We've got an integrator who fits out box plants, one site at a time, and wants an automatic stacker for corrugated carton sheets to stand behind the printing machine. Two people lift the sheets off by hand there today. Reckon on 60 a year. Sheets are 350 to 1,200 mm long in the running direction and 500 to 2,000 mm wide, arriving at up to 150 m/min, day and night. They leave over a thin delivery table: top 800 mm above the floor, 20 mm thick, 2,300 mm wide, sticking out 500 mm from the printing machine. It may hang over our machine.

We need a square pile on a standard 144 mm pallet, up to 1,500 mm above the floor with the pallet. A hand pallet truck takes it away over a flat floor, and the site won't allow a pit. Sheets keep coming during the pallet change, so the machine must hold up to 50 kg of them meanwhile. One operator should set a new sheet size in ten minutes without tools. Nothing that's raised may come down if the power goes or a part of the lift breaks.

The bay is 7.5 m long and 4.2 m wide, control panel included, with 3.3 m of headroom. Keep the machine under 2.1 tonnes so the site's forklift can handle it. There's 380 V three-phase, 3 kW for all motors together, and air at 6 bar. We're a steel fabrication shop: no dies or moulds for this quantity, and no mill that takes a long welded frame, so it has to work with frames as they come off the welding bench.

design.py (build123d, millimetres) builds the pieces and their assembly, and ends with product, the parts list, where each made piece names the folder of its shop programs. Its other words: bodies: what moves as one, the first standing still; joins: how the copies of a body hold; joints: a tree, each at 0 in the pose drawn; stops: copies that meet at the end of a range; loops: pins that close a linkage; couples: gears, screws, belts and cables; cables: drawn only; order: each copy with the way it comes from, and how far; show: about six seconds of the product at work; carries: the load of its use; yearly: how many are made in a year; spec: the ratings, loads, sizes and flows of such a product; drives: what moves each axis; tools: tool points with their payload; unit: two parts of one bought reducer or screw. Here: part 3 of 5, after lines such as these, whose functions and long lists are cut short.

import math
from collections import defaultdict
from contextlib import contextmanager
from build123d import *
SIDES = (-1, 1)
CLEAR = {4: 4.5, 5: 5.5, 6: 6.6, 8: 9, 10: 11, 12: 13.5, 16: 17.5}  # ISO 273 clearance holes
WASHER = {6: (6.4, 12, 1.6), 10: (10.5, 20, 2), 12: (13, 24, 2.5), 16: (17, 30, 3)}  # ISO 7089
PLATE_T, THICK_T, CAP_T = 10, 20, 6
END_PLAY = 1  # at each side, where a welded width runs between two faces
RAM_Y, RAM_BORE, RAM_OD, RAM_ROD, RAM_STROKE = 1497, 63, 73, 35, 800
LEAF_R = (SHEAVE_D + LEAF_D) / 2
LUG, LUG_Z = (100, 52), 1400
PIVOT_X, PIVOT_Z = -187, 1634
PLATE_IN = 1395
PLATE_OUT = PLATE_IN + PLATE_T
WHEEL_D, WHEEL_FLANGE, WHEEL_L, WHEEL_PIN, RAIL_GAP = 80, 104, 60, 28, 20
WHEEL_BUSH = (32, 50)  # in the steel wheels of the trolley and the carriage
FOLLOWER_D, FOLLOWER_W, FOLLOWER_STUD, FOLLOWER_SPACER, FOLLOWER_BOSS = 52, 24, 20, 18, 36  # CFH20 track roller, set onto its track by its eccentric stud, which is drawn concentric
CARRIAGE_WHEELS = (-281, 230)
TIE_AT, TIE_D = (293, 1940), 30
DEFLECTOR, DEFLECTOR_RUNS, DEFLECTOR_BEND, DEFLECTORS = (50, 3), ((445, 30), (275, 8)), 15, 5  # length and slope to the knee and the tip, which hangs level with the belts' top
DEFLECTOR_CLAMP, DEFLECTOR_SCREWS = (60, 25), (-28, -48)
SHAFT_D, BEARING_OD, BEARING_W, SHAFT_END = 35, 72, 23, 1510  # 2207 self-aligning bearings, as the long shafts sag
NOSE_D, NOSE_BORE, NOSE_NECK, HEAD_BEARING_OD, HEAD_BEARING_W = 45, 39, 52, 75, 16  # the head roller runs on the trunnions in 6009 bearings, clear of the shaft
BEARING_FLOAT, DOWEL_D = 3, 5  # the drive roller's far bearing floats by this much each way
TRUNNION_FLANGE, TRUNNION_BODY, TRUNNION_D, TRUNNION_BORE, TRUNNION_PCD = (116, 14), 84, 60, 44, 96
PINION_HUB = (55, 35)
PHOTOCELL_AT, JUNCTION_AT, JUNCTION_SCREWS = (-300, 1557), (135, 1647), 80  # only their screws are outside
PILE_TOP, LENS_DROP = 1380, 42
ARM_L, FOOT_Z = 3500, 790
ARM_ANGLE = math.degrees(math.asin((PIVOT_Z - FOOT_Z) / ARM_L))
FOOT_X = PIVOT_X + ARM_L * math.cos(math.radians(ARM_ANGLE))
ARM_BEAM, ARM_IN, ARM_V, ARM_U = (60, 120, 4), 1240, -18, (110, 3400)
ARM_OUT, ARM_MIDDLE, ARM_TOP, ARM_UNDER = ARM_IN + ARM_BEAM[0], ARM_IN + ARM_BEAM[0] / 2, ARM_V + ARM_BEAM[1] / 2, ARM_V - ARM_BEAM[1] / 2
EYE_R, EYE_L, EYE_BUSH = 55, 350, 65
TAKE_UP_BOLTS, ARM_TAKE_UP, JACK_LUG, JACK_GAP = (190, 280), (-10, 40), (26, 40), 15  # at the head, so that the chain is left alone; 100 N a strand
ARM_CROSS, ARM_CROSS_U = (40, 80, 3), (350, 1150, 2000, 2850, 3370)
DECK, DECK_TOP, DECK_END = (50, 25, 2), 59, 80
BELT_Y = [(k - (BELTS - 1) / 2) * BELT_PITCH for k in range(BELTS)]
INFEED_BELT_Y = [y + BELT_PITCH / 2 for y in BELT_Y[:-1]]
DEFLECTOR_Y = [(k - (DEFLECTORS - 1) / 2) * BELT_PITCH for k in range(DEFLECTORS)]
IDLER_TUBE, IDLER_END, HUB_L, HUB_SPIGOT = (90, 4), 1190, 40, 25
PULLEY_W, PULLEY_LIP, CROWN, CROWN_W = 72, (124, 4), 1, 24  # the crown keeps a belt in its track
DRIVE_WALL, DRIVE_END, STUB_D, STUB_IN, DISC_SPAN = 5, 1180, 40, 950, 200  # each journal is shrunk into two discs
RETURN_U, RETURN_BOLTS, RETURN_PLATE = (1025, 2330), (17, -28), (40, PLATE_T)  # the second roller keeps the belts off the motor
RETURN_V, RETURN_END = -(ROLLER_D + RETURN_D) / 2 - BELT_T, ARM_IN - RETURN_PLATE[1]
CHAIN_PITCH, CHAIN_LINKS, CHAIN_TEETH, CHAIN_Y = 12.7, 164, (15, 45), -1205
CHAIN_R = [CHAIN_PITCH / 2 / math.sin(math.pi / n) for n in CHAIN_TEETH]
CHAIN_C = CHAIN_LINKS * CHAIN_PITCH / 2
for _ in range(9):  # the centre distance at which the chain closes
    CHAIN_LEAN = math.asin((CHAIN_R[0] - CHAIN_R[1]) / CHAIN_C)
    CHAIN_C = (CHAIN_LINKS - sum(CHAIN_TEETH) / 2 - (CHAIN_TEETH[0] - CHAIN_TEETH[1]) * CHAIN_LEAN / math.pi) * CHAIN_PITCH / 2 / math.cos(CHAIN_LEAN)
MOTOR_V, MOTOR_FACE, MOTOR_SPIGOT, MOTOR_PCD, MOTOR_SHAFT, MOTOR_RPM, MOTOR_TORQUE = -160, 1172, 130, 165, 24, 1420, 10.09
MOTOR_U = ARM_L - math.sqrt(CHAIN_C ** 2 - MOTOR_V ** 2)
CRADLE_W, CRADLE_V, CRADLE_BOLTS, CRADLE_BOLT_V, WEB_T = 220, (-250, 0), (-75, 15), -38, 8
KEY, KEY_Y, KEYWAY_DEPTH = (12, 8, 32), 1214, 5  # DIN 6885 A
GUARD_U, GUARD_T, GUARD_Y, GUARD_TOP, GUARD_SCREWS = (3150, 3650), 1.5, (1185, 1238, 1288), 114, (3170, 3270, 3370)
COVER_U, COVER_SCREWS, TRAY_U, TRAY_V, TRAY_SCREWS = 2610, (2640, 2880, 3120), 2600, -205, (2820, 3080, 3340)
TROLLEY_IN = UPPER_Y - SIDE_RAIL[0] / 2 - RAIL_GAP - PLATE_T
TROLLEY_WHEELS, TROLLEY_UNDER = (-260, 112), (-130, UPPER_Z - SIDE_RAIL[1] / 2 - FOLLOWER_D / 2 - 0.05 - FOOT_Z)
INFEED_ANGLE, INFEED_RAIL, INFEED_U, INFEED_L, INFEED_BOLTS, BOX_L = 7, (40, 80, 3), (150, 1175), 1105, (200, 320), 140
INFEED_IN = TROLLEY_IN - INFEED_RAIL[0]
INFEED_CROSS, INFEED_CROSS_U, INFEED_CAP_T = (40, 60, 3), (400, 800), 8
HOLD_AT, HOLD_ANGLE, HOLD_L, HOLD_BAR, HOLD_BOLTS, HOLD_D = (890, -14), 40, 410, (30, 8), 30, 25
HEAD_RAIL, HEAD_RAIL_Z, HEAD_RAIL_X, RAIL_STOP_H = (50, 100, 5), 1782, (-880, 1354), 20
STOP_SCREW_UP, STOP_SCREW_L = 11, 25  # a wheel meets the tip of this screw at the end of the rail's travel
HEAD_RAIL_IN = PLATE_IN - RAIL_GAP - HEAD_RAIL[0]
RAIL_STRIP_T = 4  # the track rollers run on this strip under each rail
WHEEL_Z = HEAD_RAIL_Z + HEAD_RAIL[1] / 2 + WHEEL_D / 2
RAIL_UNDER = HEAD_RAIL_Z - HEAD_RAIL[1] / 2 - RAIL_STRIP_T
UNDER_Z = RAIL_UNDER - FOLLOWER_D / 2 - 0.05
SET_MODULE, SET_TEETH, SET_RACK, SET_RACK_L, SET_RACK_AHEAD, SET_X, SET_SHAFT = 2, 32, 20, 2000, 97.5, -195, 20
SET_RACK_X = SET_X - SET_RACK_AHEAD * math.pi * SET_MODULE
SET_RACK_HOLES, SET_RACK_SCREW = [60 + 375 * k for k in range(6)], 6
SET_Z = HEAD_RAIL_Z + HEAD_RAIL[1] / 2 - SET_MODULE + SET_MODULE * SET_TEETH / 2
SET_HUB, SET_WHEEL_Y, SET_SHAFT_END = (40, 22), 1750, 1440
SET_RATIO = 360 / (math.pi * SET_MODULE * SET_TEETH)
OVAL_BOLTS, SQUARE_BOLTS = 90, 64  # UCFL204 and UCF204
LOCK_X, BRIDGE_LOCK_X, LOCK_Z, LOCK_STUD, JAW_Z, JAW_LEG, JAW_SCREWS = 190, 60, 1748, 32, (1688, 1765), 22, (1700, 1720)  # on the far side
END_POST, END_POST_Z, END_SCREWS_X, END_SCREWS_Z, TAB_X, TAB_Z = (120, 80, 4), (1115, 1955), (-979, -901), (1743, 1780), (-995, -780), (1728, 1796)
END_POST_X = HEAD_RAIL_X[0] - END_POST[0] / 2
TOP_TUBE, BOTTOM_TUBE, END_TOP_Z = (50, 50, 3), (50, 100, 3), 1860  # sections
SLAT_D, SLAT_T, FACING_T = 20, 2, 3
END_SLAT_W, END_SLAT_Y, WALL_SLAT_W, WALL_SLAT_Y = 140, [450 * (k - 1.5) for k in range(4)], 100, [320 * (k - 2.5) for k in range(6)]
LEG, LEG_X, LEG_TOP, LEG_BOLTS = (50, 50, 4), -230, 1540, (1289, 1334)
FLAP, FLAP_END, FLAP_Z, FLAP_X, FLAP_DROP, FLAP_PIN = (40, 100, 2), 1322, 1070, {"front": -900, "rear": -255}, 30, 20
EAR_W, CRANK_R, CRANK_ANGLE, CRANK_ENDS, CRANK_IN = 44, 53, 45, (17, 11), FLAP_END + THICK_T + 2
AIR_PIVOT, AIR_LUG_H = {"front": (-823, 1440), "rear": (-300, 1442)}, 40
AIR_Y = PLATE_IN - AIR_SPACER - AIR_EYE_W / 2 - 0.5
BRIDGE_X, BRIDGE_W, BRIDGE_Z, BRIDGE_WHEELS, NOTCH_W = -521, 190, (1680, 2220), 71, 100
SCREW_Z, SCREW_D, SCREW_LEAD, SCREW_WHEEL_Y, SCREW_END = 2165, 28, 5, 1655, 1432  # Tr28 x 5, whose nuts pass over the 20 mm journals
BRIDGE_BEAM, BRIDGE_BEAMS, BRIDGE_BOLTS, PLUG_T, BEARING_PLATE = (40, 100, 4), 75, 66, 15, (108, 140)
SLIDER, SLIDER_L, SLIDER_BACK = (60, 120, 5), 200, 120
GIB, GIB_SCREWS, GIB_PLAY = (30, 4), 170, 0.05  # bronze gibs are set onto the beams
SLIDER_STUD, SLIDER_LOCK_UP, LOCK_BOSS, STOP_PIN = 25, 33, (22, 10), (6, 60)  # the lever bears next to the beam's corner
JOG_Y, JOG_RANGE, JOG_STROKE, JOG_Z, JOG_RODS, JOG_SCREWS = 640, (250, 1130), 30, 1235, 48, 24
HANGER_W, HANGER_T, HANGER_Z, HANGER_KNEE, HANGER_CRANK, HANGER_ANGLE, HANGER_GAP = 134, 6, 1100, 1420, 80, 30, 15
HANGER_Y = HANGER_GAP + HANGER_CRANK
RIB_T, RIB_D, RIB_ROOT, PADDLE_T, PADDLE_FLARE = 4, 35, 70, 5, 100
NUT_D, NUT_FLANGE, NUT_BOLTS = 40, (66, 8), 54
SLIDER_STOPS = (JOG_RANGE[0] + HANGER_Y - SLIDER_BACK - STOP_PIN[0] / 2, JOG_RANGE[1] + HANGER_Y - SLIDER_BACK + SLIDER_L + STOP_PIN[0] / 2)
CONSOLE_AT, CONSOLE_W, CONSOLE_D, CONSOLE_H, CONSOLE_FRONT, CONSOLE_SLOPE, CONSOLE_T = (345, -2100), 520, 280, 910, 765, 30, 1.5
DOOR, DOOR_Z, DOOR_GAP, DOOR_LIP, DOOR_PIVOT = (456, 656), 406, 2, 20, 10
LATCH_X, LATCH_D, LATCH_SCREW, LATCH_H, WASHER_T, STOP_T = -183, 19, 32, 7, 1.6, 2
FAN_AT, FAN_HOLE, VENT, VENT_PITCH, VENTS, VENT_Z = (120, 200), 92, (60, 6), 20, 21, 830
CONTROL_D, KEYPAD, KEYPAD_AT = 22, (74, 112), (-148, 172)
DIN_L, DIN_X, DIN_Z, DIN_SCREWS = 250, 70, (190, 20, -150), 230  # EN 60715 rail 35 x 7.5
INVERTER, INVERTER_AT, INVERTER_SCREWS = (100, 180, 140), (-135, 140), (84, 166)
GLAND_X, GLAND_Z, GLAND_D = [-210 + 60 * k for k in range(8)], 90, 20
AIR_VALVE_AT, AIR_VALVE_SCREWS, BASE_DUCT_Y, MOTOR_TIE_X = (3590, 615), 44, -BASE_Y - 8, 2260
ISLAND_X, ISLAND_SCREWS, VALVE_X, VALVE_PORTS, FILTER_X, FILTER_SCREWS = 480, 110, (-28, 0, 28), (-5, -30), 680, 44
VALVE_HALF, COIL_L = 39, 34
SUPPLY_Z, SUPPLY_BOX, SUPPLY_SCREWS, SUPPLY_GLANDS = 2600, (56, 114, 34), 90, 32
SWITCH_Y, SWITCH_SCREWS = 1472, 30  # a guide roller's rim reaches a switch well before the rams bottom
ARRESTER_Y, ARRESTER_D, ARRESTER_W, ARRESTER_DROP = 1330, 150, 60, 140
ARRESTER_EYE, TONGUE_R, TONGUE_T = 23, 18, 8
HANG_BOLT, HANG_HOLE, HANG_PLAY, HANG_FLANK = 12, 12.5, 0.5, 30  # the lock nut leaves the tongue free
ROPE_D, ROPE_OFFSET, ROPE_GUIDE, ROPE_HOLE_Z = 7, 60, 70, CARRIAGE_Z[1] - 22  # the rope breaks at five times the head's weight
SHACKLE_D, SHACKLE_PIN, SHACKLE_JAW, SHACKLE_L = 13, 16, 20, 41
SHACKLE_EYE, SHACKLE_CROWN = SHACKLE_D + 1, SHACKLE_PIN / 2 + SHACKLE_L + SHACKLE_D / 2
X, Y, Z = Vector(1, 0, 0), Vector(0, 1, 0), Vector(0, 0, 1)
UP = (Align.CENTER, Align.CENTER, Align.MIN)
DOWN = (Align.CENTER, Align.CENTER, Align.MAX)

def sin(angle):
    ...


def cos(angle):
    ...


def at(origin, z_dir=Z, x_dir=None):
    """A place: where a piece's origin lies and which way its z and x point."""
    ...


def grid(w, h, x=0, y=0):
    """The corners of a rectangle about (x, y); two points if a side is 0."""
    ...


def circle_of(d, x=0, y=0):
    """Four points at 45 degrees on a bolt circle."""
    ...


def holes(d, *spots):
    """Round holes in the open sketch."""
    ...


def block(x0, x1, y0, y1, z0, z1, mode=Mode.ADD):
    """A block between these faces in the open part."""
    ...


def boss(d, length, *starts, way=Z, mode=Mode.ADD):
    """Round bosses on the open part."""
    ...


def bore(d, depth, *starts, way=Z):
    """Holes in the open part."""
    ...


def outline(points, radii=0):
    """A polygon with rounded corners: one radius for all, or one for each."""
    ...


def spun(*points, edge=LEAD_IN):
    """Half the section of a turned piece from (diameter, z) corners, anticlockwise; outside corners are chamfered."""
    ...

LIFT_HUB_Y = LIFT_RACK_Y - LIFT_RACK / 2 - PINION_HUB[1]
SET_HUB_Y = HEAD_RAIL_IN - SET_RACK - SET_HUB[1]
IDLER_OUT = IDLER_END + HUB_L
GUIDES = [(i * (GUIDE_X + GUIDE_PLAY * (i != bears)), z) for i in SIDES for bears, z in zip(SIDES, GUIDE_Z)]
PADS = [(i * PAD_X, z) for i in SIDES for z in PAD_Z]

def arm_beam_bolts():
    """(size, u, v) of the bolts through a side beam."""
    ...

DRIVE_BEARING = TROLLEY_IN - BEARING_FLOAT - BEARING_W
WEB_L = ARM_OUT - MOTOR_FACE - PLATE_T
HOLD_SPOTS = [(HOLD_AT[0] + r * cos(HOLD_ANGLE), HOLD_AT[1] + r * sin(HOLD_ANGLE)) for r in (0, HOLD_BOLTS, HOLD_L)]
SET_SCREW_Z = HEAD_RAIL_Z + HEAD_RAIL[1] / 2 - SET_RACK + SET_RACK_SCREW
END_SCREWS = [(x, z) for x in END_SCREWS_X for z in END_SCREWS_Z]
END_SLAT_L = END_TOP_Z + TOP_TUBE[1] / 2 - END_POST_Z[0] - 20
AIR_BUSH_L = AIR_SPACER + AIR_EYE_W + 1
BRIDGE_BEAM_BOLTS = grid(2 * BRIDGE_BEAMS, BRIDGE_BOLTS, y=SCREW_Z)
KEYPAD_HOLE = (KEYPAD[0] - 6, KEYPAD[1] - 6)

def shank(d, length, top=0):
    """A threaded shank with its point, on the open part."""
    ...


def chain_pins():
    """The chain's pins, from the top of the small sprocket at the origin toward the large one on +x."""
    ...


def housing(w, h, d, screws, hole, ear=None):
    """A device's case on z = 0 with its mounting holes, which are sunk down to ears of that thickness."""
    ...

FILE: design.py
def make_air_valve():
    with BuildPart() as valve:
        add(housing(62, 54, 34, grid(AIR_VALVE_SCREWS, 0), 6, 18))
        boss(16, 92, (-46, 15, 17), way=X)  # G1/4 ports with push-in fittings
        boss(26, 14, (0, 0, 34))
        boss(8, 70, (0, 0, 42), way=Vector(0.6, -0.8, 0))  # its lever
    return valve.part


def make_valve_island():
    with BuildPart() as island:
        add(housing(ISLAND_SCREWS + 20, 60, 26, grid(ISLAND_SCREWS, 0), 5, 8))
        for x in VALVE_X:
            block(x - 11, x + 11, -VALVE_HALF, VALVE_HALF, 26, 60)  # 5/3 valve
            for i in SIDES:
                block(x - 10, x + 10, i * VALVE_HALF, i * (VALVE_HALF + COIL_L), 28, 58)  # its coils
            boss(12, 12, *[(x, y, 60) for y in VALVE_PORTS])
        boss(20, 30, (VALVE_X[1], 22, 60))  # the joggers' pressure regulator
    return island.part


def make_filter_regulator():
    with BuildPart() as unit:
        add(housing(60, 24, 6, grid(FILTER_SCREWS, 0), 5))
        block(-22, 22, -62, -10, 0, 54)
        boss(38, 70, (0, -62, 30), way=-Y)  # bowl
        boss(30, 34, (0, -10, 36), way=Y)  # knob
        boss(40, 16, (0, -36, 54))  # gauge
        boss(14, 72, (-36, -36, 30), way=X)
    return unit.part


SUPPLY_ENTRIES = [Vector(-SUPPLY_BOX[0] / 2, i * SUPPLY_GLANDS / 2, SUPPLY_BOX[2] / 2) for i in SIDES]


def make_supply_box():
    with BuildPart() as box:
        add(housing(*SUPPLY_BOX, grid(0, SUPPLY_SCREWS), 5, 5))
        bore(GLAND_D, 12, *SUPPLY_ENTRIES, way=X)
    return box.part


def make_junction_box():
    with BuildPart() as box:
        block(-55, 55, -80, 15, 0, 38)
        bore(6, 17, *[(x, y, 0) for x, y in grid(JUNCTION_SCREWS, 0)])
    return box.part


def make_photocell():
    with BuildPart() as cell:
        block(-11, 11, -60, 12, 0, 32)
        boss(16, 6, (0, -LENS_DROP, 32))  # lens
        bore(6, 17, (0, 0, 0))
    return cell.part


def make_load_arrester():
    """It hangs under z = 0; its drum locks and holds the head if a chain or a hose breaks."""
    eye, bail = (-TONGUE_T / 2, 0, -ARRESTER_EYE), -ARRESTER_EYE - TONGUE_R - 1
    with BuildPart() as arrester:
        boss(ARRESTER_D, ARRESTER_W, (-ARRESTER_W / 2, 0, -ARRESTER_DROP), way=X)
        fillet(arrester.edges().filter_by(GeomType.CIRCLE), 12)
        boss(20, ROPE_GUIDE, (0, ROPE_OFFSET, -ARRESTER_DROP), way=-Z)
        boss(8, 37, *[(i * 18, 0, bail - 1) for i in SIDES], way=-Z)
        block(-23, 23, -5, 5, bail - 9, bail)
        block(-TONGUE_T / 2, TONGUE_T / 2, -TONGUE_R, TONGUE_R, bail - 9, -ARRESTER_EYE)
        boss(2 * TONGUE_R, TONGUE_T, eye, way=X)
        bore(HANG_HOLE, TONGUE_T, eye, way=X)
    return arrester.part


def make_shackle():
    """Its pin lies along y at the origin and screws into the eye at +y."""
    r, jaw = (SHACKLE_JAW + SHACKLE_EYE) / 2, SHACKLE_JAW / 2
    with BuildPart() as bow:
        with BuildSketch(Plane.XY.offset(SHACKLE_CROWN - r)):
            with Locations((0, r)):
                Circle(SHACKLE_D / 2)
        revolve(axis=Axis((0, 0, SHACKLE_CROWN - r), X), revolution_arc=180)
        boss(SHACKLE_D, SHACKLE_CROWN - r, *[(0, i * r, 0) for i in SIDES])
        for i, hole in zip(SIDES, (SHACKLE_PIN + 0.6, SHACKLE_PIN)):
            boss(2 * SHACKLE_PIN, SHACKLE_EYE, (0, i * jaw, 0), way=i * Y)
            bore(hole, SHACKLE_EYE, (0, i * jaw, 0), way=i * Y)
    return bow.part


SHACKLE_W = SHACKLE_JAW + 2 * SHACKLE_EYE


def make_shackle_pin():
    with BuildPart() as pin:
        boss(SHACKLE_PIN + 6, 5, (0, 0, 0))
        block(-9, 9, -3.5, 3.5, 5, 24)
        bore(6, 7, (0, -3.5, 15), way=Y)
        shank(SHACKLE_PIN, SHACKLE_W)
    return pin.part


def make_limit_switch():
    with BuildPart() as switch:
        add(housing(30, 64, 30, grid(0, SWITCH_SCREWS), 5, 8))
        boss(16, 6, (-15, 0, 20), way=-X)  # its sensing face
    return switch.part


def control_head(kind):
    """The front of a 22 mm control, on z = 0, with its threaded neck below."""
    with BuildPart() as head:
        revolve(spun((0, -22), (CONTROL_D, -22), (CONTROL_D, 0), (30, 0), (29, 9), (23, 9), (23, 8), (0, 8), edge=0), Axis.Z)
        if kind == "button":
            boss(22, 4, (0, 0, 8))
        elif kind == "lamp":
            revolve(spun((0, 8), (26, 8), (25, 16), (16, 20), (0, 21), edge=0), Axis.Z)
        elif kind == "selector":
            boss(22, 5, (0, 0, 8))
            block(-3.5, 3.5, -13, 13, 10, 27)
        else:
            revolve(spun((0, 8), (20, 8), (20, 20), (40, 20), (40, 28), (30, 33), (0, 34), edge=0), Axis.Z)
    return head.part


def make_button():
    return control_head("button")


def make_signal_lamp():
    return control_head("lamp")


def make_selector():
    return control_head("selector")


def make_emergency_stop():
    return control_head("stop")


def make_contact_block():
    with BuildPart() as contacts:
        boss(30, 12, (0, 0, 0), way=-Z)
        block(-15, 15, -20, 20, -48, -12)
        bore(CONTROL_D, 21, (0, 0, 0), way=-Z)
    return contacts.part


def make_keypad():
    w, h = KEYPAD_HOLE
    with BuildPart() as keypad:
        Box(*KEYPAD, 5, align=UP)
        Box(w - 0.4, h - 0.4, 18, align=DOWN)
        block(-26, 26, 20, 44, 4, 5, Mode.SUBTRACT)  # display
        boss(20, 12, (0, -14, 5))  # speed knob
        for i in SIDES:  # spring latches
            extrude(Plane.XZ * outline([(i * (w / 2 - 1), -2 * CONSOLE_T), (i * (w / 2 + 0.5), -2 * CONSOLE_T), (i * (w / 2 - 0.2), -8), (i * (w / 2 - 1), -8)]), 8, both=True)
    return keypad.part


def make_filter_fan():
    """Its louvred cover lies on z = 0."""
    w = FAN_HOLE - 0.4
    with BuildPart() as fan:
        add(housing(116, 116, 12, [], 4))
        Box(w, w, 45, align=DOWN)
        bore(80, 50, (0, 0, -45))
        with Locations((0, 0, 0)), GridLocations(0, 10, 1, 9):
            Box(84, 5, 12, align=UP, mode=Mode.SUBTRACT)
        boss(34, 25, (0, 0, -45))  # motor and struts
        block(-w / 2, w / 2, -3, 3, -45, -41)
        for i in SIDES:  # spring latches
            extrude(Plane.XZ * outline([(i * (w / 2 - 1), -CONSOLE_T), (i * (w / 2 + 0.7), -CONSOLE_T), (i * w / 2, -8), (i * (w / 2 - 1), -8)]), 8, both=True)
    return fan.part


def make_din_rail():
    with BuildPart() as rail:
        edge = [(17.5, 7.5), (12.5, 7.5), (12.5, 1), (-12.5, 1), (-12.5, 7.5), (-17.5, 7.5), (-17.5, 6.5), (-13.5, 6.5), (-13.5, 0), (13.5, 0), (13.5, 6.5), (17.5, 6.5)]
        extrude(Plane.YZ * outline(edge), DIN_L / 2, both=True)
        bore(CLEAR[4], 1, *[(x, y, 0) for x, y in grid(DIN_SCREWS, 0)])
    return rail.part


def make_rail_device(w, h, d):
    """Switchgear that clips on a 35 mm rail, with a row of terminals above and below."""
    with BuildPart() as device:
        block(-w / 2, w / 2, -h / 2, h / 2, 3.5, 0.7 * d)
        block(-w / 2, w / 2, -h / 4, h / 4, 3.5, d)
        block(-w, w, -17.5, 17.5, 6.5, 7.5, Mode.SUBTRACT)
        block(-w, w, -15, 15, 0, 7.5, Mode.SUBTRACT)
        with Locations((0, 0, 0.7 * d)):
            with GridLocations(12, 0.75 * h, max(w // 12, 1), 2):
                Cylinder(3, 8, mode=Mode.SUBTRACT)
    return device.part

def make_inverter():
    w, h, d = INVERTER
    with BuildPart() as inverter:
        add(housing(w, h, 5, grid(*INVERTER_SCREWS), 4))
        block(-w / 2, w / 2, 14 - h / 2, h / 2 - 14, 3, d)
        with Locations((0, 0, 25)):
            with GridLocations(12, 0, 7, 1):
                Box(7, h - 28, 30, mode=Mode.SUBTRACT)  # its heat sink's channels
    return inverter.part


def make_gland():
    with BuildPart() as gland:
        with BuildSketch():
            RegularPolygon(14, 6)
        extrude(amount=6)
        revolve(spun((0, -10), (GLAND_D, -10), (GLAND_D, 6), (25, 6), (25, 20), (18, 26), (0, 26), edge=0), Axis.Z)
        bore(14, 40, (0, 0, -10))
    return gland.part


def make_gland_nut():
    with BuildPart() as nut:
        with BuildSketch():
            RegularPolygon(15, 6)
            holes(GLAND_D, (0, 0))
        extrude(amount=6)
    return nut.part


CAM_DEPTH = CONSOLE_T + STOP_T + 0.3


def make_latch_body():
    """Its escutcheon lies on z = 0."""
    with BuildPart() as body:
        with BuildSketch():
            RectangleRounded(28, 88, 9)
        extrude(amount=LATCH_H)
        boss(LATCH_D, CAM_DEPTH - 0.1, (0, 0, 0), way=-Z)
        bore(4, LATCH_H - 1, (0, LATCH_SCREW, 0))
        bore(10.1, 30, (0, 0, -15))
    return body.part


def make_latch_handle():
    with BuildPart() as handle:
        boss(10, CAM_DEPTH + LATCH_H + 1, (0, 0, -CAM_DEPTH))
        block(-8, 8, -34, 34, LATCH_H + 0.1, LATCH_H + 7)
        bore(5, 9, (0, 0, -CAM_DEPTH))
    return handle.part


def make_latch_cam():
    with BuildPart() as cam:
        block(-9, 9, -(DOOR[0] / 2 + LATCH_X) - 12, 10, -CAM_DEPTH - 3, -CAM_DEPTH)
        bore(CLEAR[5], 3, (0, 0, -CAM_DEPTH - 3))
    return cam.part


# Where every copy lies, which link carries it, and in which order it goes in

PLACES, BODIES, JOINS, STEPS = defaultdict(list), defaultdict(list, frame=[]), [], [[]]
NAME = {-1: "near", 1: "far"}


def listed(v):
    return [round(c, 4) + 0 for c in Vector(v)]


def put(piece, place, body, way=None, travel=100, then=(), **how):
    """Adds a copy that comes in from the direction way, and gives its name; then holds the further moves of its way out."""
    PLACES[piece].append(place)
    copy = f"{piece}-{len(PLACES[piece])}"
    BODIES[body].append(copy)
    step = {"path": [listed(move) for move in (way * travel, *then)]} if then else {"from": listed(way), "travel": travel, **how} if way else how
    last = STEPS[-1][-1] if STEPS[-1] else {}
    if way and last.get("put", [""])[0].rpartition("-")[0] == piece and last == {"put": last["put"], **step}:
        last["put"].append(copy)
    else:
        STEPS[-1].append({"put": [copy], **step})
    return copy


def put_with(piece, place, body):
    """Adds another part of the bought unit that went in last."""
    PLACES[piece].append(place)
    copy = f"{piece}-{len(PLACES[piece])}"
    BODIES[body].append(copy)
    STEPS[-1][-1]["put"].append(copy)
    return copy


@contextmanager
def aside(group, way=None, travel=300, **how):
    """What is put inside is built on the bench, and then goes in as one."""
    STEPS.append([])
    yield
    steps = STEPS.pop()
    STEPS[-1] += [{"group": group, "steps": steps}, {"put": ["@" + group], **({"from": listed(way), "travel": travel} if way else {}), **how}]


def join(how, copy, *others):
    JOINS.extend([copy, other, how] for other in others)
    return copy


def weld(copy, *others):
    """MIG fillet welds."""
    return join("weld", copy, *others)


def screws(kind, d, length, spots, way, body, grip=None, reach=0, washer=False, nut="Nut", nut_reach=0):
    """Bolts or cap screws that bear at these spots and face way; with a grip, each gets a nut. Inside a hollow they come from further off."""
    for spot in spots if washer else []:
        put(f"Washer M{d}", at(spot, way), body, way, length)
    for spot in spots:
        put(f"{kind} M{d}x{length}", at(Vector(spot) + way * (WASHER[d][2] if washer else 0), way), body, way, length + 2 + reach)
    for spot in spots if grip else []:
        put(f"{nut} M{d}", at(Vector(spot) - way * grip, -way), body, -way, length - grip + 2 + nut_reach)


def sleeves(piece, spots, way, body, section):
    """Crush sleeves whose outer ends lie at these spots."""
    for spot in spots:
        weld(put(piece, at(spot, -way), body, way), section)


def plugs(piece, spots, way, body, sections):
    """Plastic plugs in the open ends of these tubes."""
    for spot, section in zip(spots, sections):
        join("press", put(piece, at(spot, way, Y), body, way, 20), section)


def upright(x, z, s, inner, t, x_dir=X):
    """The place of a plate that stands lengthwise on side s, with its inner face that far from the middle."""
    return at((x, inner + t if s > 0 else -inner, z), -Y, x_dir)


def across(x, z, half, x_dir=X):
    """The place of a tube or bar that lies across the machine; its y points up."""
    return at((x, half, z), -Y, x_dir)


def sloped(origin, angle):
    """A frame that falls toward the infeed: a function of (u, y, v) for its points, and its directions u and v."""
    u, v = Vector(cos(angle), 0, -sin(angle)), Vector(sin(angle), 0, cos(angle))
    return (lambda a, y, b=0: Vector(origin) + u * a + Y * y + v * b), u, v


on_arm, ARM_ALONG, ARM_UP = sloped((PIVOT_X, 0, PIVOT_Z), ARM_ANGLE)
on_infeed, INFEED_ALONG, INFEED_UP = sloped((FOOT_X, 0, FOOT_Z), INFEED_ANGLE)
on_tie, TIE_ALONG, TIE_UP = sloped((TIE_AT[0], 0, TIE_AT[1]), -DEFLECTOR_RUNS[0][1])


def follower_spacer(spot, way, body, side):
    weld(put("Follower spacer", at(spot, way), body, way, 40), side)


def track_roller(spot, way, body):
    """On the spacer that stands on a plate's face at spot, with its nut behind the plate."""
    roller = put("Track roller", at(Vector(spot) + way * FOLLOWER_SPACER, way), body, way, 45)
    put("Nut M20", at(Vector(spot) - way * PLATE_T, -way), body, -way, 20)
    return roller


def wheel_pin(spot, way, body):
    put("Wheel pin", at(spot, way), body, way, 100)
    put("Lock nut M16", at(Vector(spot) - way * PLATE_T, -way), body, -way, 24)


def flanged_wheel(spot, way, body, comes_from):
    put("Flanged wheel", at(spot, way), body, comes_from, 110)
    wheel_pin(spot, way, body)


def trolley_wheel(spot, way, body, comes_from):
    with aside(f"bushed wheel {len(PLACES['Trolley wheel']) + 1}", comes_from, 110):
        wheel = put("Trolley wheel", at(spot, way), body)
        join("press", put("Wheel bush", at(Vector(spot) + way * (WHEEL_L - 1 - WHEEL_BUSH[1]), way), body, way, 60), wheel)
    wheel_pin(spot, way, body)


def bearing(spot, way, seat, seat_body, shaft_body, kind="Bearing"):
    """A bearing whose inner face lies at spot; it is pressed into its seat, if one is named."""
    outer = put(f"{kind} outer ring", at(spot, way), seat_body, way, 30)
    if seat:
        join("press", outer, seat)
    return put_with(f"{kind} inner ring", at(spot, way), shaft_body)


def idler_roller(body, centre, pulleys, shaft_body, hub_piece="Idler hub", kind="Bearing", width=BEARING_W):
    """A tube with a pulley for each belt and a bearing in each hub."""
    shell = put("Idler tube", at(centre + Y * IDLER_END, -Y), body)
    hubs = [weld(put(hub_piece, at(centre + s * Y * IDLER_END, s * Y), body, s * Y, 30), shell) for s in SIDES]
    for y in pulleys[::-1]:
        put("Belt pulley", at(centre + Y * y, Y, Z), body, -Y, y + IDLER_OUT + PULLEY_W)
        put("Pulley screw", at(centre + Y * y + Z * IDLER_TUBE[0] / 2, Z), body, Z, 30)
    for s, hub in zip(SIDES, hubs):
        bearing(centre + s * Y * (IDLER_OUT - width), s * Y, hub, body, shaft_body, kind)


def flange_bearing(kind, spot, way, bolts, body, shaft_body):
    put(f"{kind} bearing housing", at(spot, way), body, way, 330)
    put_with(f"{kind} bearing insert", at(spot, way), shaft_body)
    screws("Screw", 10, 25, [Vector(spot) + Vector(x, 0, z) + way * 12 for x, z in bolts], way, body, washer=True)


def insert_screw(spot, way, body):
    put("Set screw M6x6", at(Vector(spot) + way * 29.3 + X * (SET_SHAFT / 2 + 6), X), body, X, 10)


def spring_pin(d, length, spot, body, *parts, way=X):
    join("press", put(f"Spring pin {d}x{length}", at(spot, way), body, way, length + 5), *parts)


def handwheel(x, y, z, body, shaft, turn):
    wheel = put("Handwheel", at((x, -y, z), -Y, turn * X), body, -Y, 40)
    spring_pin(6, 40, (x, -y - 8, z), body, wheel, shaft, way=-X)


def arm_eye(piece, u, s, bolts):
    """An end plate with its bush, bolted to the beam."""
    x, _, z = on_arm(u, 0)
    with aside(f"{NAME[s]} {piece.lower()}", s * Y, 140):
        eye = put(piece, upright(x, z, s, ARM_OUT, THICK_T, ARM_ALONG), "arm")
        join("press", put("Arm bush", at(on_arm(u, s * ARM_OUT), s * Y), "arm", s * Y, 25), eye)
    screws("Bolt", 16, 100, [on_arm(along, s * (ARM_OUT + THICK_T), ARM_V) for along in bolts], s * Y, "arm", THICK_T + ARM_BEAM[0], washer=True)


def build_arm():
    with aside("arm frame"):
        beams = [put("Arm beam", at(on_arm(ARM_U[0], -ARM_MIDDLE, ARM_V), ARM_ALONG, Y), "arm")]
        middle = DECK_TOP - DECK[1] - ARM_CROSS[1] / 2
        crosses = [put("Arm cross tube", at(on_arm(u, ARM_IN, middle), -Y, ARM_ALONG), "arm", Y) for u in ARM_CROSS_U]
        beams.append(put("Arm beam", at(on_arm(ARM_U[0], ARM_MIDDLE, ARM_V), ARM_ALONG, Y), "arm", Y))
        for cross in crosses:
            weld(cross, *beams)
        decks = [weld(put("Arm deck tube", at(on_arm(DECK_END, y, DECK_TOP - DECK[1] / 2), ARM_ALONG, Y), "arm", ARM_UP), *crosses) for y in BELT_Y]
        for s, beam in zip(SIDES, beams):
            for d, u, v in arm_beam_bolts():
                sleeves({16: "Take up sleeve", 12: "Beam sleeve", 10: "Return sleeve"}[d], [on_arm(u, s * ARM_OUT, v)], s * Y, "arm", beam)
            lug = on_arm(EYE_L + JACK_GAP, s * (ARM_OUT + JACK_LUG[0] / 2), ARM_V)
            weld(put("Jack lug", at(lug, ARM_ALONG, Y), "arm", s * Y), beam)
    for i, u, end in zip(SIDES, ARM_U, (DECK_END, ARM_L - DECK_END)):
        plugs("Beam end plug", [on_arm(u, s * ARM_MIDDLE, ARM_V) for s in SIDES], i * ARM_ALONG, "arm", beams)
        plugs("Deck plug", [on_arm(end, y, DECK_TOP - DECK[1] / 2) for y in BELT_Y], i * ARM_ALONG, "arm", decks)
    for k, u in enumerate(RETURN_U, 1):
        x, _, z = on_arm(u, 0)
        with aside(f"return roller {k}", -ARM_UP, 200):
            put("Return roller", at(on_arm(u, 0, RETURN_V), Y), f"return roller {k}")
            put_with("Return axle", at(on_arm(u, 0, RETURN_V), Y), "arm")
            for s in SIDES:
                put("Return bracket", upright(x, z, s, RETURN_END, RETURN_PLATE[1], ARM_ALONG), "arm", s * Y, 20)
                screws("Screw", 8, 25, [on_arm(u, s * ARM_IN, RETURN_V)], s * Y, "arm")
        for s in SIDES:
            screws("Bolt", 10, 70, [on_arm(u, s * ARM_OUT, v) for v in RETURN_BOLTS], s * Y, "arm")
    for s in SIDES:
        arm_eye("Arm head plate", 0, s, TAKE_UP_BOLTS)
        jack = on_arm(EYE_L, s * (ARM_OUT + JACK_LUG[0] / 2), ARM_V)
        put("Nut M12", at(jack + ARM_ALONG * (JACK_GAP + THICK_T), ARM_ALONG, Y.cross(ARM_ALONG)), "arm", ARM_ALONG, 20)  # locks the jack screw
        screws("Bolt", 12, 90, [jack + ARM_ALONG * 90], ARM_ALONG, "arm")


CHAIN_ALONG = (on_arm(ARM_L, 0) - on_arm(MOTOR_U, 0, MOTOR_V)).normalized()
CHAIN_PLACE = at(on_arm(MOTOR_U, CHAIN_Y, MOTOR_V), -Y, CHAIN_ALONG)


def toward_roller(k):
    """The direction from sprocket k to a roller of the chain that it carries."""
    centre = Vector(k * CHAIN_C, 0)
    pin = min(chain_pins(), key=lambda p: (p - centre - X * (2 * k - 1) * CHAIN_R[k]).length) - centre
    return (CHAIN_ALONG * pin.X + CHAIN_ALONG.cross(Y) * pin.Y).normalized()


def build_belt_drive():
    with aside("drive roller", ARM_UP, 200):
        shell = put("Drive tube", across(FOOT_X, FOOT_Z, DRIVE_END), "drive roller")
        keyed = toward_roller(1)
        for s in SIDES:
            with aside(f"{NAME[s]} drive journal", s * Y, 260):
                journal = put("Drive journal", at((FOOT_X, s * STUB_IN, FOOT_Z), s * Y, keyed), "drive roller")
                discs = [join("press", put("Drive disc", at((FOOT_X, s * y, FOOT_Z), s * Y), "drive roller", -s * Y, y - STUB_IN + 30), journal)
                         for y in (DRIVE_END - THICK_T, DRIVE_END - THICK_T - DISC_SPAN)]
            weld(discs[0], shell)
        put("Key", at(on_arm(ARM_L, -KEY_Y) + keyed * (STUB_D / 2 - KEYWAY_DEPTH), keyed, Y), "drive roller", keyed, 20)
        put("Large sprocket", at(on_arm(ARM_L, CHAIN_Y), -Y, keyed), "drive roller", -Y, 240)
        way = keyed.cross(Y)
        put("Set screw M6x12", at(on_arm(ARM_L, CHAIN_Y - 16) + way * (STUB_D / 2 + 12), way), "drive roller", way, 20)
    for s in SIDES:
        arm_eye("Arm foot plate", ARM_L, s, [ARM_L - u for u in TAKE_UP_BOLTS])
    with aside("belt motor", -ARM_UP, 260):
        x, _, z = on_arm(MOTOR_U, 0)
        cradle = put("Cradle plate", upright(x, z, -1, ARM_OUT, PLATE_T, ARM_ALONG), "arm")
        web = weld(put("Cradle web", upright(x, z, -1, ARM_OUT - WEB_L, WEB_L, ARM_ALONG), "arm", Y), cradle)
        weld(put("Motor plate", at(on_arm(MOTOR_U, -MOTOR_FACE, MOTOR_V), -Y, ARM_ALONG), "arm", Y), web)
        with aside("motor and sprocket", Y, 70):
            keyed, face = toward_roller(0), on_arm(MOTOR_U, -MOTOR_FACE, MOTOR_V)
            put("Belt motor", at(face, -Y, -ARM_ALONG), "arm")
            put_with("Belt motor rotor", at(face, -Y, keyed), "motor rotor")
            put("Small sprocket", at(on_arm(MOTOR_U, CHAIN_Y, MOTOR_V), Y, keyed), "motor rotor", -Y, 60)
            way = Y.cross(keyed)
            put("Set screw M6x12", at(on_arm(MOTOR_U, CHAIN_Y + 16, MOTOR_V) + way * (MOTOR_SHAFT / 2 + 12), way), "motor rotor", way, 20)
        screws("Bolt", 10, 35, [on_arm(MOTOR_U + u, -MOTOR_FACE - PLATE_T, MOTOR_V + v) for u, v in circle_of(MOTOR_PCD)], -Y, "arm")
        for u, v in circle_of(MOTOR_PCD):
            put("Nut M10", at(on_arm(MOTOR_U + u, 11 - MOTOR_FACE, MOTOR_V + v), Y), "arm", Y, 15, [(ARM_ALONG * u + ARM_UP * v) * 2])
    screws("Bolt", 12, 90, [on_arm(MOTOR_U + u, -ARM_OUT - PLATE_T, CRADLE_BOLT_V) for u in CRADLE_BOLTS], -Y, "arm", PLATE_T + ARM_BEAM[0], washer=True)


def build_trolley():
    for k, s in enumerate(SIDES, 1):
        put("Foot trunnion", at(on_arm(ARM_L, s * TROLLEY_IN), -s * Y), "trolley", s * Y, 140)
        if s < 0:
            put("Locating ring", at(on_arm(ARM_L, -DRIVE_BEARING), Y), "trolley", -Y, 40)
        join("press", bearing(on_arm(ARM_L, s * DRIVE_BEARING), s * Y, None, "trolley", "drive roller"), f"Drive journal-{k}")
        if s < 0:
            put("Locating ring", at(on_arm(ARM_L, -TROLLEY_IN), Y), "trolley", -Y, 40)
    with aside("infeed", INFEED_ALONG):
        middle = INFEED_IN + INFEED_RAIL[0] / 2
        rails = [put("Infeed rail", at(on_infeed(INFEED_U[0], -middle), INFEED_ALONG, Y), "trolley")]
        v = DECK_TOP - DECK[1] - INFEED_CROSS[1] / 2
        crosses = [put("Infeed cross tube", at(on_infeed(u, INFEED_IN, v), -Y, INFEED_ALONG), "trolley", Y) for u in INFEED_CROSS_U]
        rails.append(put("Infeed rail", at(on_infeed(INFEED_U[0], middle), INFEED_ALONG, Y), "trolley", Y))
        for cross in crosses:
            weld(cross, *rails)
        decks = [weld(put("Infeed deck tube", at(on_infeed(DECK_END, y, DECK_TOP - DECK[1] / 2), INFEED_ALONG, Y), "trolley", INFEED_UP), *crosses) for y in INFEED_BELT_Y]
        for s, rail in zip(SIDES, rails):
            sleeves("Infeed sleeve", [on_infeed(u, s * TROLLEY_IN) for u in INFEED_BOLTS], s * Y, "trolley", rail)
            sleeves("Hold down sleeve", [on_infeed(u, s * TROLLEY_IN, v) for u, v in HOLD_SPOTS[:2]], s * Y, "trolley", rail)
            box = weld(put("Take up box", at(on_infeed(INFEED_U[1] - BOX_L, s * middle), INFEED_ALONG, Y), "trolley", INFEED_ALONG), rail)
            weld(put("Infeed cap", at(on_infeed(INFEED_U[1], s * middle), INFEED_ALONG, Y), "trolley", INFEED_ALONG), box)
        plugs("Rail plug", [on_infeed(INFEED_U[0], s * middle) for s in SIDES], -INFEED_ALONG, "trolley", rails)
        for i, end in zip(SIDES, (DECK_END, INFEED_L - DECK_END)):
            plugs("Deck plug", [on_infeed(end, y, DECK_TOP - DECK[1] / 2) for y in INFEED_BELT_Y], i * INFEED_ALONG, "trolley", decks)
        with aside("tail roller", INFEED_UP):
            idler_roller("tail roller", on_infeed(INFEED_L, 0), INFEED_BELT_Y, "trolley")
        for s in SIDES:
            put("Tail sleeve", at(on_infeed(INFEED_L, s * (IDLER_OUT + END_PLAY / 2)), s * Y), "trolley", INFEED_UP)
        put("Tail axle", at(on_infeed(INFEED_L, 0), Y, INFEED_ALONG), "trolley", -Y, 2 * TROLLEY_IN + 10)  # h6, a push fit in the bearings
        screws("Bolt", 10, 100, [on_infeed(INFEED_U[1] + INFEED_CAP_T, s * middle) for s in SIDES], INFEED_ALONG, "trolley")
        for s in SIDES:
            x, _, z = on_infeed(HOLD_AT[0], 0, HOLD_AT[1])
            put("Hold down arm", upright(x, z, s, TROLLEY_IN, HOLD_BAR[1], INFEED_ALONG * cos(HOLD_ANGLE) + INFEED_UP * sin(HOLD_ANGLE)), "trolley", s * Y)
            screws("Bolt", 8, 60, [on_infeed(u, s * (TROLLEY_IN + HOLD_BAR[1]), v) for u, v in HOLD_SPOTS[:2]], s * Y, "trolley", HOLD_BAR[1] + INFEED_RAIL[0])
        u, v = HOLD_SPOTS[2]
        put("Hold down shaft", at(on_infeed(u, TROLLEY_IN, v), -Y), "trolley", Z)
        for s in SIDES:
            screws("Screw", 10, 30, [on_infeed(u, s * (TROLLEY_IN + HOLD_BAR[1]), v)], s * Y, "trolley")
    for s in SIDES:
        face = s * (TROLLEY_IN + PLATE_T)
        under = (FOOT_X + TROLLEY_UNDER[0], face, FOOT_Z + TROLLEY_UNDER[1])
        with aside(f"{NAME[s]} trolley plate", s * Y, 100):
            follower_spacer(under, s * Y, "trolley", put("Trolley plate", upright(FOOT_X, FOOT_Z, s, TROLLEY_IN, PLATE_T), "trolley"))
        screws("Screw", 8, 20, [(x, face, z) for x, z in circle_of(TRUNNION_PCD, FOOT_X, FOOT_Z)], s * Y, "trolley")
        screws("Bolt", 12, 65, [on_infeed(u, face) for u in INFEED_BOLTS], s * Y, "trolley", PLATE_T + INFEED_RAIL[0])
        for x in TROLLEY_WHEELS:
            trolley_wheel((FOOT_X + x, face, FOOT_Z), s * Y, "trolley", s * Y)
        track_roller(under, s * Y, "trolley")


def build_carriage():
    with aside("head roller", -ARM_ALONG):
        idler_roller("head roller", on_arm(0, 0), BELT_Y, "carriage", "Head hub", "Head bearing", HEAD_BEARING_W)
    seats = {s: put("Head trunnion", at(on_arm(0, s * PLATE_IN), -s * Y), "carriage", s * Y, 200) for s in SIDES}
    for s in SIDES:
        bearing(on_arm(0, s * (PLATE_IN - BEARING_W)), s * Y, seats[s], "carriage", "sync shaft")
    shaft = put("Sync shaft", at(on_arm(0, 0), Y), "sync shaft", -Y, 2 * SHAFT_END)  # h6, a push fit in the bearings
    for s in SIDES:
        face = s * PLATE_OUT
        with aside(f"{NAME[s]} carriage plate", s * Y, 130):
            side = put(f"{NAME[s].title()} carriage plate", upright(0, 0, s, PLATE_IN, PLATE_T), "carriage")
            weld(put("Chain lug", at((0, s * (PLATE_OUT + LUG[1] / 2), LUG_Z), Z, s * X), "carriage", s * Y), side)
            rollers = [*[((x, face, z), s * Y) for x, z in GUIDES], *[((x, s * PLATE_IN, UNDER_Z), -s * Y) for x in CARRIAGE_WHEELS]]
            for spot, way in rollers:
                follower_spacer(spot, way, "carriage", side)
            for x, z in PADS:
                join("press", put("Side pad", at((x, face, z), s * Y), "carriage", s * Y, 15), side)
            for spot, way in rollers:
                track_roller(spot, way, "carriage")
            chain_anchor((0, s * (RAM_Y - LEAF_R), LUG_Z + THICK_T), THICK_T, "carriage")
        for x, z in grid(0, TRUNNION_PCD, PIVOT_X, PIVOT_Z):
            spring_pin(DOWEL_D, 24, (x, face - s * 12, z), "carriage", side, seats[s], way=s * Y)
        screws("Screw", 8, 20, [(x, face, z) for x, z in circle_of(TRUNNION_PCD, PIVOT_X, PIVOT_Z)], s * Y, "carriage")
        put("Outer sleeve", at(on_arm(0, s * (PLATE_IN + END_PLAY / 2)), s * Y), "sync shaft", s * Y, 130)
        gear = put("Lift pinion", at(on_arm(0, s * LIFT_HUB_Y), s * Y), "sync shaft", s * Y, 80)
        spring_pin(8, 55, on_arm(0, s * (LIFT_HUB_Y + PINION_HUB[1] / 2)), "sync shaft", gear, shaft, way=-X)
    with aside("front wall", -X):
        inner, low = PLATE_IN - LEG[1], END_POST_Z[0]
        legs = [put("Wall leg", at((LEG_X, -inner - LEG[1] / 2, low)), "carriage")]
        tubes = [put("Wall bottom tube", across(LEG_X, low + BOTTOM_TUBE[1] / 2, inner), "carriage", Y), put("Wall top tube", across(LEG_X, LEG_TOP - TOP_TUBE[1] / 2, inner), "carriage", Y)]
        legs.append(put("Wall leg", at((LEG_X, inner + LEG[1] / 2, low)), "carriage", Y))
        for cross in tubes:
            weld(cross, *legs)
        for y in WALL_SLAT_Y:
            weld(put("Wall slat", at((LEG_X - LEG[0] / 2 - SLAT_D, y, low + 10), Z, -Y), "carriage", -X), *tubes)
        for s, leg in zip(SIDES, legs):
            sleeves("Leg sleeve", [(LEG_X, s * PLATE_IN, z) for z in LEG_BOLTS], s * Y, "carriage", leg)
        catcher_ears("rear", "carriage", tubes[:1] * 2)
        for i, z in zip(SIDES, (low, LEG_TOP)):
            plugs("Leg plug", [(LEG_X, s * (inner + LEG[1] / 2), z) for s in SIDES], i * Z, "carriage", legs)
    for s in SIDES:
        screws("Bolt", 10, 70, [(LEG_X, s * PLATE_OUT, z) for z in LEG_BOLTS], s * Y, "carriage", PLATE_T + LEG[1])
    put("Junction box", at((JUNCTION_AT[0], -PLATE_IN, JUNCTION_AT[1]), Y, -X), "carriage", Y, 20)
    screws("Screw", 6, 25, [(x, -PLATE_OUT, z) for x, z in grid(JUNCTION_SCREWS, 0, *JUNCTION_AT)], -Y, "carriage")


def chain_anchor(spot, grip, body):
    put("Chain anchor", at(spot), body, Z, 45)
    put("Lock nut M12", at(Vector(spot) - Z * grip, -Z), body, -Z, 30)


def catcher_ears(which, body, carriers):
    ears = [weld(put("Catcher ear", upright(FLAP_X[which], FLAP_Z, s, FLAP_END + 1, THICK_T), body, -Z), carrier) for s, carrier in zip(SIDES, carriers)]
    for s, ear in zip(SIDES, ears):
        join("press", put("Catcher bush", at((FLAP_X[which], s * (FLAP_END + 1), FLAP_Z), s * Y), body, s * Y, 25), ear)


def build_belts():
    for y in BELT_Y:
        put("Main belt", at(on_arm(0, y), -Y, ARM_ALONG), "arm", in_place="threaded")  # laced on the machine; belts and chain are drawn closed
    for y in INFEED_BELT_Y:
        put("Infeed belt", at(on_infeed(0, y), -Y, INFEED_ALONG), "trolley", in_place="threaded")
    put("Drive chain", CHAIN_PLACE, "arm", in_place="threaded")
    middle, back = (at(on_arm(0, y), -Y, ARM_ALONG) for y in (0, -GUARD_Y[0]))
    with aside("chain tray", path=[listed(ARM_ALONG * 180), listed(-ARM_UP * 330)]):
        place = at(on_arm(GUARD_U[1] + 1, 0), -ARM_ALONG, -Y)
        tray = put("Chain tray", place, "arm")
        weld(put("Tray back", back, "arm", Y), tray)
        weld(put("Tray end", place, "arm", ARM_ALONG), tray)
    screws("Screw", 4, 6, [on_arm(u, -ARM_MIDDLE, ARM_UNDER - GUARD_T) for u in TRAY_SCREWS], -ARM_UP, "arm")
    with aside("chain guard", ARM_UP, 330):
        wall = put("Guard back", back, "arm")
        weld(put("Chain guard", at(on_arm(GUARD_U[1], 0), -ARM_ALONG, -Y), "arm", -Y), wall)
        weld(put("Chain cover", middle, "arm", -Y, 120), wall)
    screws("Screw", 4, 6, [on_arm(u, -ARM_MIDDLE, ARM_TOP + GUARD_T) for u in (*COVER_SCREWS, *GUARD_SCREWS)], ARM_UP, "arm")


def rail_lock(x, body, lever):
    put("Lock jaw", at((x - THICK_T / 2, 0, 0), X, Y), body, -Z, 60)
    screws("Screw", 8, 20, [(x, PLATE_OUT, z) for z in JAW_SCREWS], Y, body)
    put("Rail lock", at((x, PLATE_IN - RAIL_GAP + LOCK_STUD, LOCK_Z), Y, lever), body, Y, 40)


def build_backstop():
    middle = HEAD_RAIL_IN + HEAD_RAIL[0] / 2
    for s in SIDES:
        with aside(f"{NAME[s]} head rail", Z):
            rail = put(f"{NAME[s].title()} head rail", at((HEAD_RAIL_X[0], s * middle, HEAD_RAIL_Z), X, Y), "backstop")
            weld(put("Rail stop", at((HEAD_RAIL_X[1], s * middle, HEAD_RAIL_Z + RAIL_STOP_H / 2), X, Y), "backstop", X), rail)
            screws("Screw", 8, STOP_SCREW_L, [(HEAD_RAIL_X[1] + CAP_T, s * middle, HEAD_RAIL_Z + HEAD_RAIL[1] / 2 + STOP_SCREW_UP)], X, "backstop", CAP_T)
            weld(put("Rail strip", at((HEAD_RAIL_X[0], s * middle, RAIL_UNDER + RAIL_STRIP_T / 2), X, Y), "backstop", -Z), rail)
            weld(put("Rail tab", upright(0, 0, s, HEAD_RAIL_IN - PLATE_T, PLATE_T), "backstop", -s * Y), rail)
            put("Set rack", at((SET_RACK_X, s * (HEAD_RAIL_IN - SET_RACK / 2), SET_SCREW_Z - SET_RACK_SCREW), -Y), "backstop", -s * Y)
            screws("Screw", 5, 25, [(SET_RACK_X + x, s * (HEAD_RAIL_IN - SET_RACK), SET_SCREW_Z) for x in SET_RACK_HOLES], -s * Y, "backstop")
        for wheel, x in zip((flanged_wheel, trolley_wheel), CARRIAGE_WHEELS):  # the second holds the rail's tail down against the overhang
            wheel((x, s * PLATE_IN, WHEEL_Z), -s * Y, "carriage", Z)
    with aside("end frame", -X):
        low, x, y = END_POST_Z[0], HEAD_RAIL_X[0] - SLAT_D - TOP_TUBE[0] / 2, HEAD_RAIL_IN + END_POST[1] / 2
        posts = [put("End post", at((END_POST_X, -y, low + CAP_T)), "backstop")]
        tubes = [put("End bottom tube", across(x, low + 2 * CAP_T + BOTTOM_TUBE[1] / 2, HEAD_RAIL_IN), "backstop", Y), put("End top tube", across(x, END_TOP_Z, HEAD_RAIL_IN), "backstop", Y)]
        posts.append(put("End post", at((END_POST_X, y, low + CAP_T)), "backstop", Y))
        for cross in tubes:
            weld(cross, *posts)
        caps = [weld(put("End post cap", at((END_POST_X, s * y, low)), "backstop", -Z), upright_copy) for s, upright_copy in zip(SIDES, posts)]
        for s, upright_copy in zip(SIDES, posts):
            sleeves("End post sleeve", [(sx, s * PLATE_OUT, z) for sx, z in END_SCREWS], s * Y, "backstop", upright_copy)
            weld(put("End post cap", at((END_POST_X, s * y, END_POST_Z[1] - CAP_T)), "backstop", Z), upright_copy)
            weld(put("Cylinder lug", upright(*AIR_PIVOT["front"], s, PLATE_IN, PLATE_T), "backstop", X), upright_copy)
        slats = [weld(put("Backstop slat", at((HEAD_RAIL_X[0], sy, low + 20), Z, Y), "backstop", X), *tubes) for sy in END_SLAT_Y]
        catcher_ears("front", "backstop", caps)
        for sy, carrier in zip(END_SLAT_Y, slats):
            join("glue", put("Backstop facing", at((HEAD_RAIL_X[0], sy, low + 20 + END_SLAT_L / 2), X, Y), "backstop", X), carrier)
    for s in SIDES:
        screws("Screw", 8, 90, [(x, s * PLATE_OUT, z) for x, z in END_SCREWS], s * Y, "backstop")
    with aside("tie rod", Z):
        put("Tie rod", across(*TIE_AT, PLATE_IN), "carriage")
        for y in DEFLECTOR_Y[::-1]:
            put("Deflector clamp", at(on_tie(0, y + THICK_T / 2), -Y, TIE_ALONG), "carriage", -Y, y + PLATE_IN + THICK_T)
            put("Set screw M8x12", at(on_tie(TIE_D / 2 + 12, y), TIE_ALONG, Y), "carriage", TIE_ALONG, 20)
    for s in SIDES:
        screws("Screw", 10, 30, [(TIE_AT[0], s * PLATE_OUT, TIE_AT[1])], s * Y, "carriage")
    for y in DEFLECTOR_Y:
        put("Deflector", at(on_tie(0, y), -Y, TIE_ALONG), "carriage", TIE_UP, 300)
    screws("Screw", 6, 16, [on_tie(x, y, DEFLECTOR_CLAMP[1] + DEFLECTOR[1]) for y in DEFLECTOR_Y for x in DEFLECTOR_SCREWS], TIE_UP, "carriage")
    gears = [put("Set pinion", at((SET_X, s * SET_HUB_Y, SET_Z), s * Y), "backstop wheel", Z) for s in SIDES]
    shaft = put("Set shaft", at((SET_X, 0, SET_Z), -Y), "backstop wheel", -Y, 2 * SET_SHAFT_END)
    for s, gear in zip(SIDES, gears):
        spring_pin(6, 40, (SET_X, s * (SET_HUB_Y + SET_HUB[1] / 2), SET_Z), "backstop wheel", gear, shaft)
        flange_bearing("Oval", (SET_X, s * PLATE_OUT, SET_Z), s * Y, grid(0, OVAL_BOLTS), "carriage", "backstop wheel")
        insert_screw((SET_X, s * PLATE_OUT, SET_Z), s * Y, "backstop wheel")
    rail_lock(LOCK_X, "carriage", X)


SLIDER_Y = JOG_Y + HANGER_Y - SLIDER_BACK + SLIDER_L / 2


def slider_stops(y):
    for k, i in enumerate(SIDES, 1):
        for s in SIDES:
            spring_pin(*STOP_PIN, (BRIDGE_X + i * BRIDGE_BEAMS, s * y, SCREW_Z), "bridge", f"Bridge beam-{k}", way=i * X)

def build_jogger(s):
    body, out = f"{NAME[s]} jogger", s * Y
    place = at((BRIDGE_X, s * JOG_Y, 0), out.cross(Z), out)
    hanger = put("Jogger hanger", place, body)
    sliders = [weld(put(piece, at((BRIDGE_X + i * BRIDGE_BEAMS, s * SLIDER_Y - SLIDER_L / 2, SCREW_Z), Y, i * X), body, Z), hanger)
               for i, piece in zip(SIDES, ("Slider", "Floating slider"))]
    weld(put("Lock boss", at((BRIDGE_X - BRIDGE_BEAMS - SLIDER[0] / 2, s * SLIDER_Y, SCREW_Z + SLIDER_LOCK_UP), -X), body, -X), sliders[0])
    for z in (-HANGER_W / 2, HANGER_W / 2 - RIB_T):
        weld(put("Hanger rib", place * Pos(0, 0, z), body, out), hanger, sliders[z * s > 0])
    for i, way in ((-1, X), (-1, -X), (-1, Z), (-1, -Z), (1, Z), (1, -Z)):
        gib = Vector(BRIDGE_X + i * BRIDGE_BEAMS, s * SLIDER_Y, SCREW_Z) + way * ((BRIDGE_BEAM[0] if way.X else BRIDGE_BEAM[1]) / 2 + GIB_PLAY)
        put("Gib", at(gib, way, Y), body, out, SLIDER_L + 10)
        for k in SIDES:
            put("Gib screw", at(gib + way * GIB[1] + Y * k * GIB_SCREWS / 2, way), body, way, 12)
    face = JOG_Y + HANGER_GAP + HANGER_T
    put("Twin cylinder", at((BRIDGE_X, s * face, JOG_Z), out, -s * X), body, out, 40)
    for z, _ in grid(JOG_RODS, 0, JOG_Z):
        put_with("Twin cylinder rod", at((BRIDGE_X, s * face, z), out), f"{NAME[s]} paddle")
    screws("Screw", 6, 16, [(x, s * (JOG_Y + HANGER_GAP), z) for x, z in grid(JOG_SCREWS, 0, BRIDGE_X, JOG_Z)], -out, body)
    put("Jogger paddle", place, f"{NAME[s]} paddle", -out)
    for z, _ in grid(JOG_RODS, 0, JOG_Z):
        put("Countersunk screw M5x12", at((BRIDGE_X, s * JOG_Y, z), -out), f"{NAME[s]} paddle", -out, 15)


def lead_nut(s):
    """Each nut is wound on from its own end of the screw, and then screwed to its hanger."""
    body, out, flange = f"{NAME[s]} jogger", s * Y, JOG_Y + HANGER_Y + HANGER_T
    put("Lead nut", at((BRIDGE_X, s * flange, SCREW_Z), out), body, out, SCREW_WHEEL_Y + 80 - flange)
    screws("Screw", 6, 16, [(BRIDGE_X, s * (flange + NUT_FLANGE[1]), z) for z, _ in grid(NUT_BOLTS, 0, SCREW_Z)], out, body)


def build_bridge():
    with aside("bridge", Z, 1300):
        for i in SIDES:
            with aside(f"bridge beam {i + 2}", Z if i > 0 else None):
                beam = put("Bridge beam", across(BRIDGE_X + i * BRIDGE_BEAMS, SCREW_Z, PLATE_IN), "bridge")
                for s in SIDES:
                    weld(put("Beam plug", upright(BRIDGE_X + i * BRIDGE_BEAMS, SCREW_Z, s, PLATE_IN - PLUG_T, PLUG_T), "bridge", s * Y, 20), beam)
        slider_stops(SLIDER_STOPS[0])
        for s in SIDES:
            with aside(f"{NAME[s]} jogger", s * Y, PLATE_IN - JOG_Y + SLIDER_BACK):
                build_jogger(s)
        slider_stops(SLIDER_STOPS[1])
        put("Lead screw", at((BRIDGE_X, 0, SCREW_Z), -Y), "width wheel", -Y, 2 * SCREW_END)
        for s in SIDES:
            lead_nut(s)
        timed = X.rotate(Axis.Y, (BRIDGE_X - SET_X) * SET_RATIO)
        shaft = put("Bridge shaft", at((BRIDGE_X, 0, SET_Z), Y, timed), "bridge shaft", -Y, 2 * PLATE_IN)
        for s in SIDES:
            gear = put("Set pinion", at((BRIDGE_X, s * SET_HUB_Y, SET_Z), s * Y, timed), "bridge shaft", s * Y, 130)
            spring_pin(6, 40, (BRIDGE_X, s * (SET_HUB_Y + SET_HUB[1] / 2), SET_Z), "bridge shaft", gear, shaft, way=timed)
        for s in SIDES:
            put("Slider lock", at((BRIDGE_X - BRIDGE_BEAMS - BRIDGE_BEAM[0] / 2 - SLIDER_STUD, s * SLIDER_Y, SCREW_Z + SLIDER_LOCK_UP), -X, -Z), f"{NAME[s]} jogger", -X, 25)
        for s in SIDES:
            with aside(f"{NAME[s]} bridge plate", s * Y, 340):
                side = put(f"{NAME[s].title()} bridge plate", upright(BRIDGE_X, 0, s, PLATE_IN, PLATE_T), "bridge")
                weld(put("Bearing plate", upright(BRIDGE_X, SCREW_Z, s, PLATE_IN - PLATE_T, PLATE_T), "bridge", -s * Y), side)
                follower_spacer((BRIDGE_X, s * PLATE_IN, UNDER_Z), -s * Y, "bridge", side)
                seat = weld(put("Shaft boss", at((BRIDGE_X, s * PLATE_IN, SET_Z), -s * Y), "bridge", -s * Y), side)
                join("press", put("Bridge bush", at((BRIDGE_X, s * PLATE_IN, SET_Z), -s * Y), "bridge", -s * Y, 25), seat)
                for i in SIDES:
                    flanged_wheel((BRIDGE_X + i * BRIDGE_WHEELS, s * PLATE_IN, WHEEL_Z), -s * Y, "bridge", -s * Y)
            screws("Screw", 10, 25, [(BRIDGE_X + x, s * PLATE_OUT, z) for x, z in BRIDGE_BEAM_BOLTS], s * Y, "bridge")
            flange_bearing("Square", (BRIDGE_X, s * PLATE_IN, SCREW_Z), s * Y, grid(SQUARE_BOLTS, SQUARE_BOLTS), "bridge", "width wheel")
            insert_screw((BRIDGE_X, s * PLATE_IN, SCREW_Z), s * Y, "width wheel")
        handwheel(BRIDGE_X, SCREW_WHEEL_Y, SCREW_Z, "width wheel", "Lead screw-1", 1)
    for s in SIDES:
        track_roller((BRIDGE_X, s * PLATE_IN, UNDER_Z), -s * Y, "bridge")
    rail_lock(BRIDGE_X + BRIDGE_LOCK_X, "bridge", -X)


REACH = {"front": 1, "rear": -1}  # the way in x that each flap swings
CARRIER = {"front": "backstop", "rear": "carriage"}


def air_ends(which, s):
    """The pivots of a catcher's cylinder, on its carrier and on the crank."""
    x, z = AIR_PIVOT[which]
    return Vector(x, s * AIR_Y, z), Vector(FLAP_X[which] + REACH[which] * CRANK_R * cos(CRANK_ANGLE), s * AIR_Y, FLAP_Z - CRANK_R * sin(CRANK_ANGLE))


def build_catcher(which):
    body, x = f"{which} catcher", FLAP_X[which]
    with aside(f"{which} flap", -Z):
        flap = put("Catcher flap", across(x, FLAP_Z - FLAP_DROP, FLAP_END), body)
        ends = [weld(put("Flap plug", upright(x, FLAP_Z - FLAP_DROP, s, FLAP_END - THICK_T, THICK_T), body, s * Y, 25), flap) for s in SIDES]
    for s, plug in zip(SIDES, ends):
        with aside(f"{which} {NAME[s]} crank", s * Y, 60):
            journal = put("Flap journal", at((x, s * (FLAP_END - THICK_T), FLAP_Z), s * Y), body)
            weld(put("Catcher crank", upright(x, FLAP_Z, s, CRANK_IN, PLATE_T, Vector(REACH[which] * cos(CRANK_ANGLE), 0, -sin(CRANK_ANGLE))), body, s * Y, 20), journal)
        spring_pin(6, 40, (x, s * (FLAP_END - THICK_T / 2), FLAP_Z), body, plug, journal, way=REACH[which] * X)
        top, tip = air_ends(which, s)
        down = (tip - top).normalized()
        ports = down.cross(Y) * REACH[which]
        pivots = [(Vector(end.X, s * y, end.Z), way, carrier) for end, y, way, carrier in ((top, PLATE_IN, -s * Y, CARRIER[which]), (tip, CRANK_IN + PLATE_T, s * Y, body))]
        with aside(f"{which} {NAME[s]} air cylinder", REACH[which] * X, 100):
            put("Air cylinder", at(top, down, ports), f"{which} {NAME[s]} cylinder")
            put_with("Air cylinder rod", at(tip, down, ports), f"{which} {NAME[s]} rod")
            for seat, way, carrier in pivots:
                put("Cylinder bush", at(seat, way), carrier, -way, 40)
        for seat, way, carrier in pivots:
            screws("Screw", 6, 50, [seat + way * AIR_BUSH_L], way, carrier, AIR_BUSH_L + PLATE_T, 0 if carrier == body else 150, washer=True, nut="Lock nut")
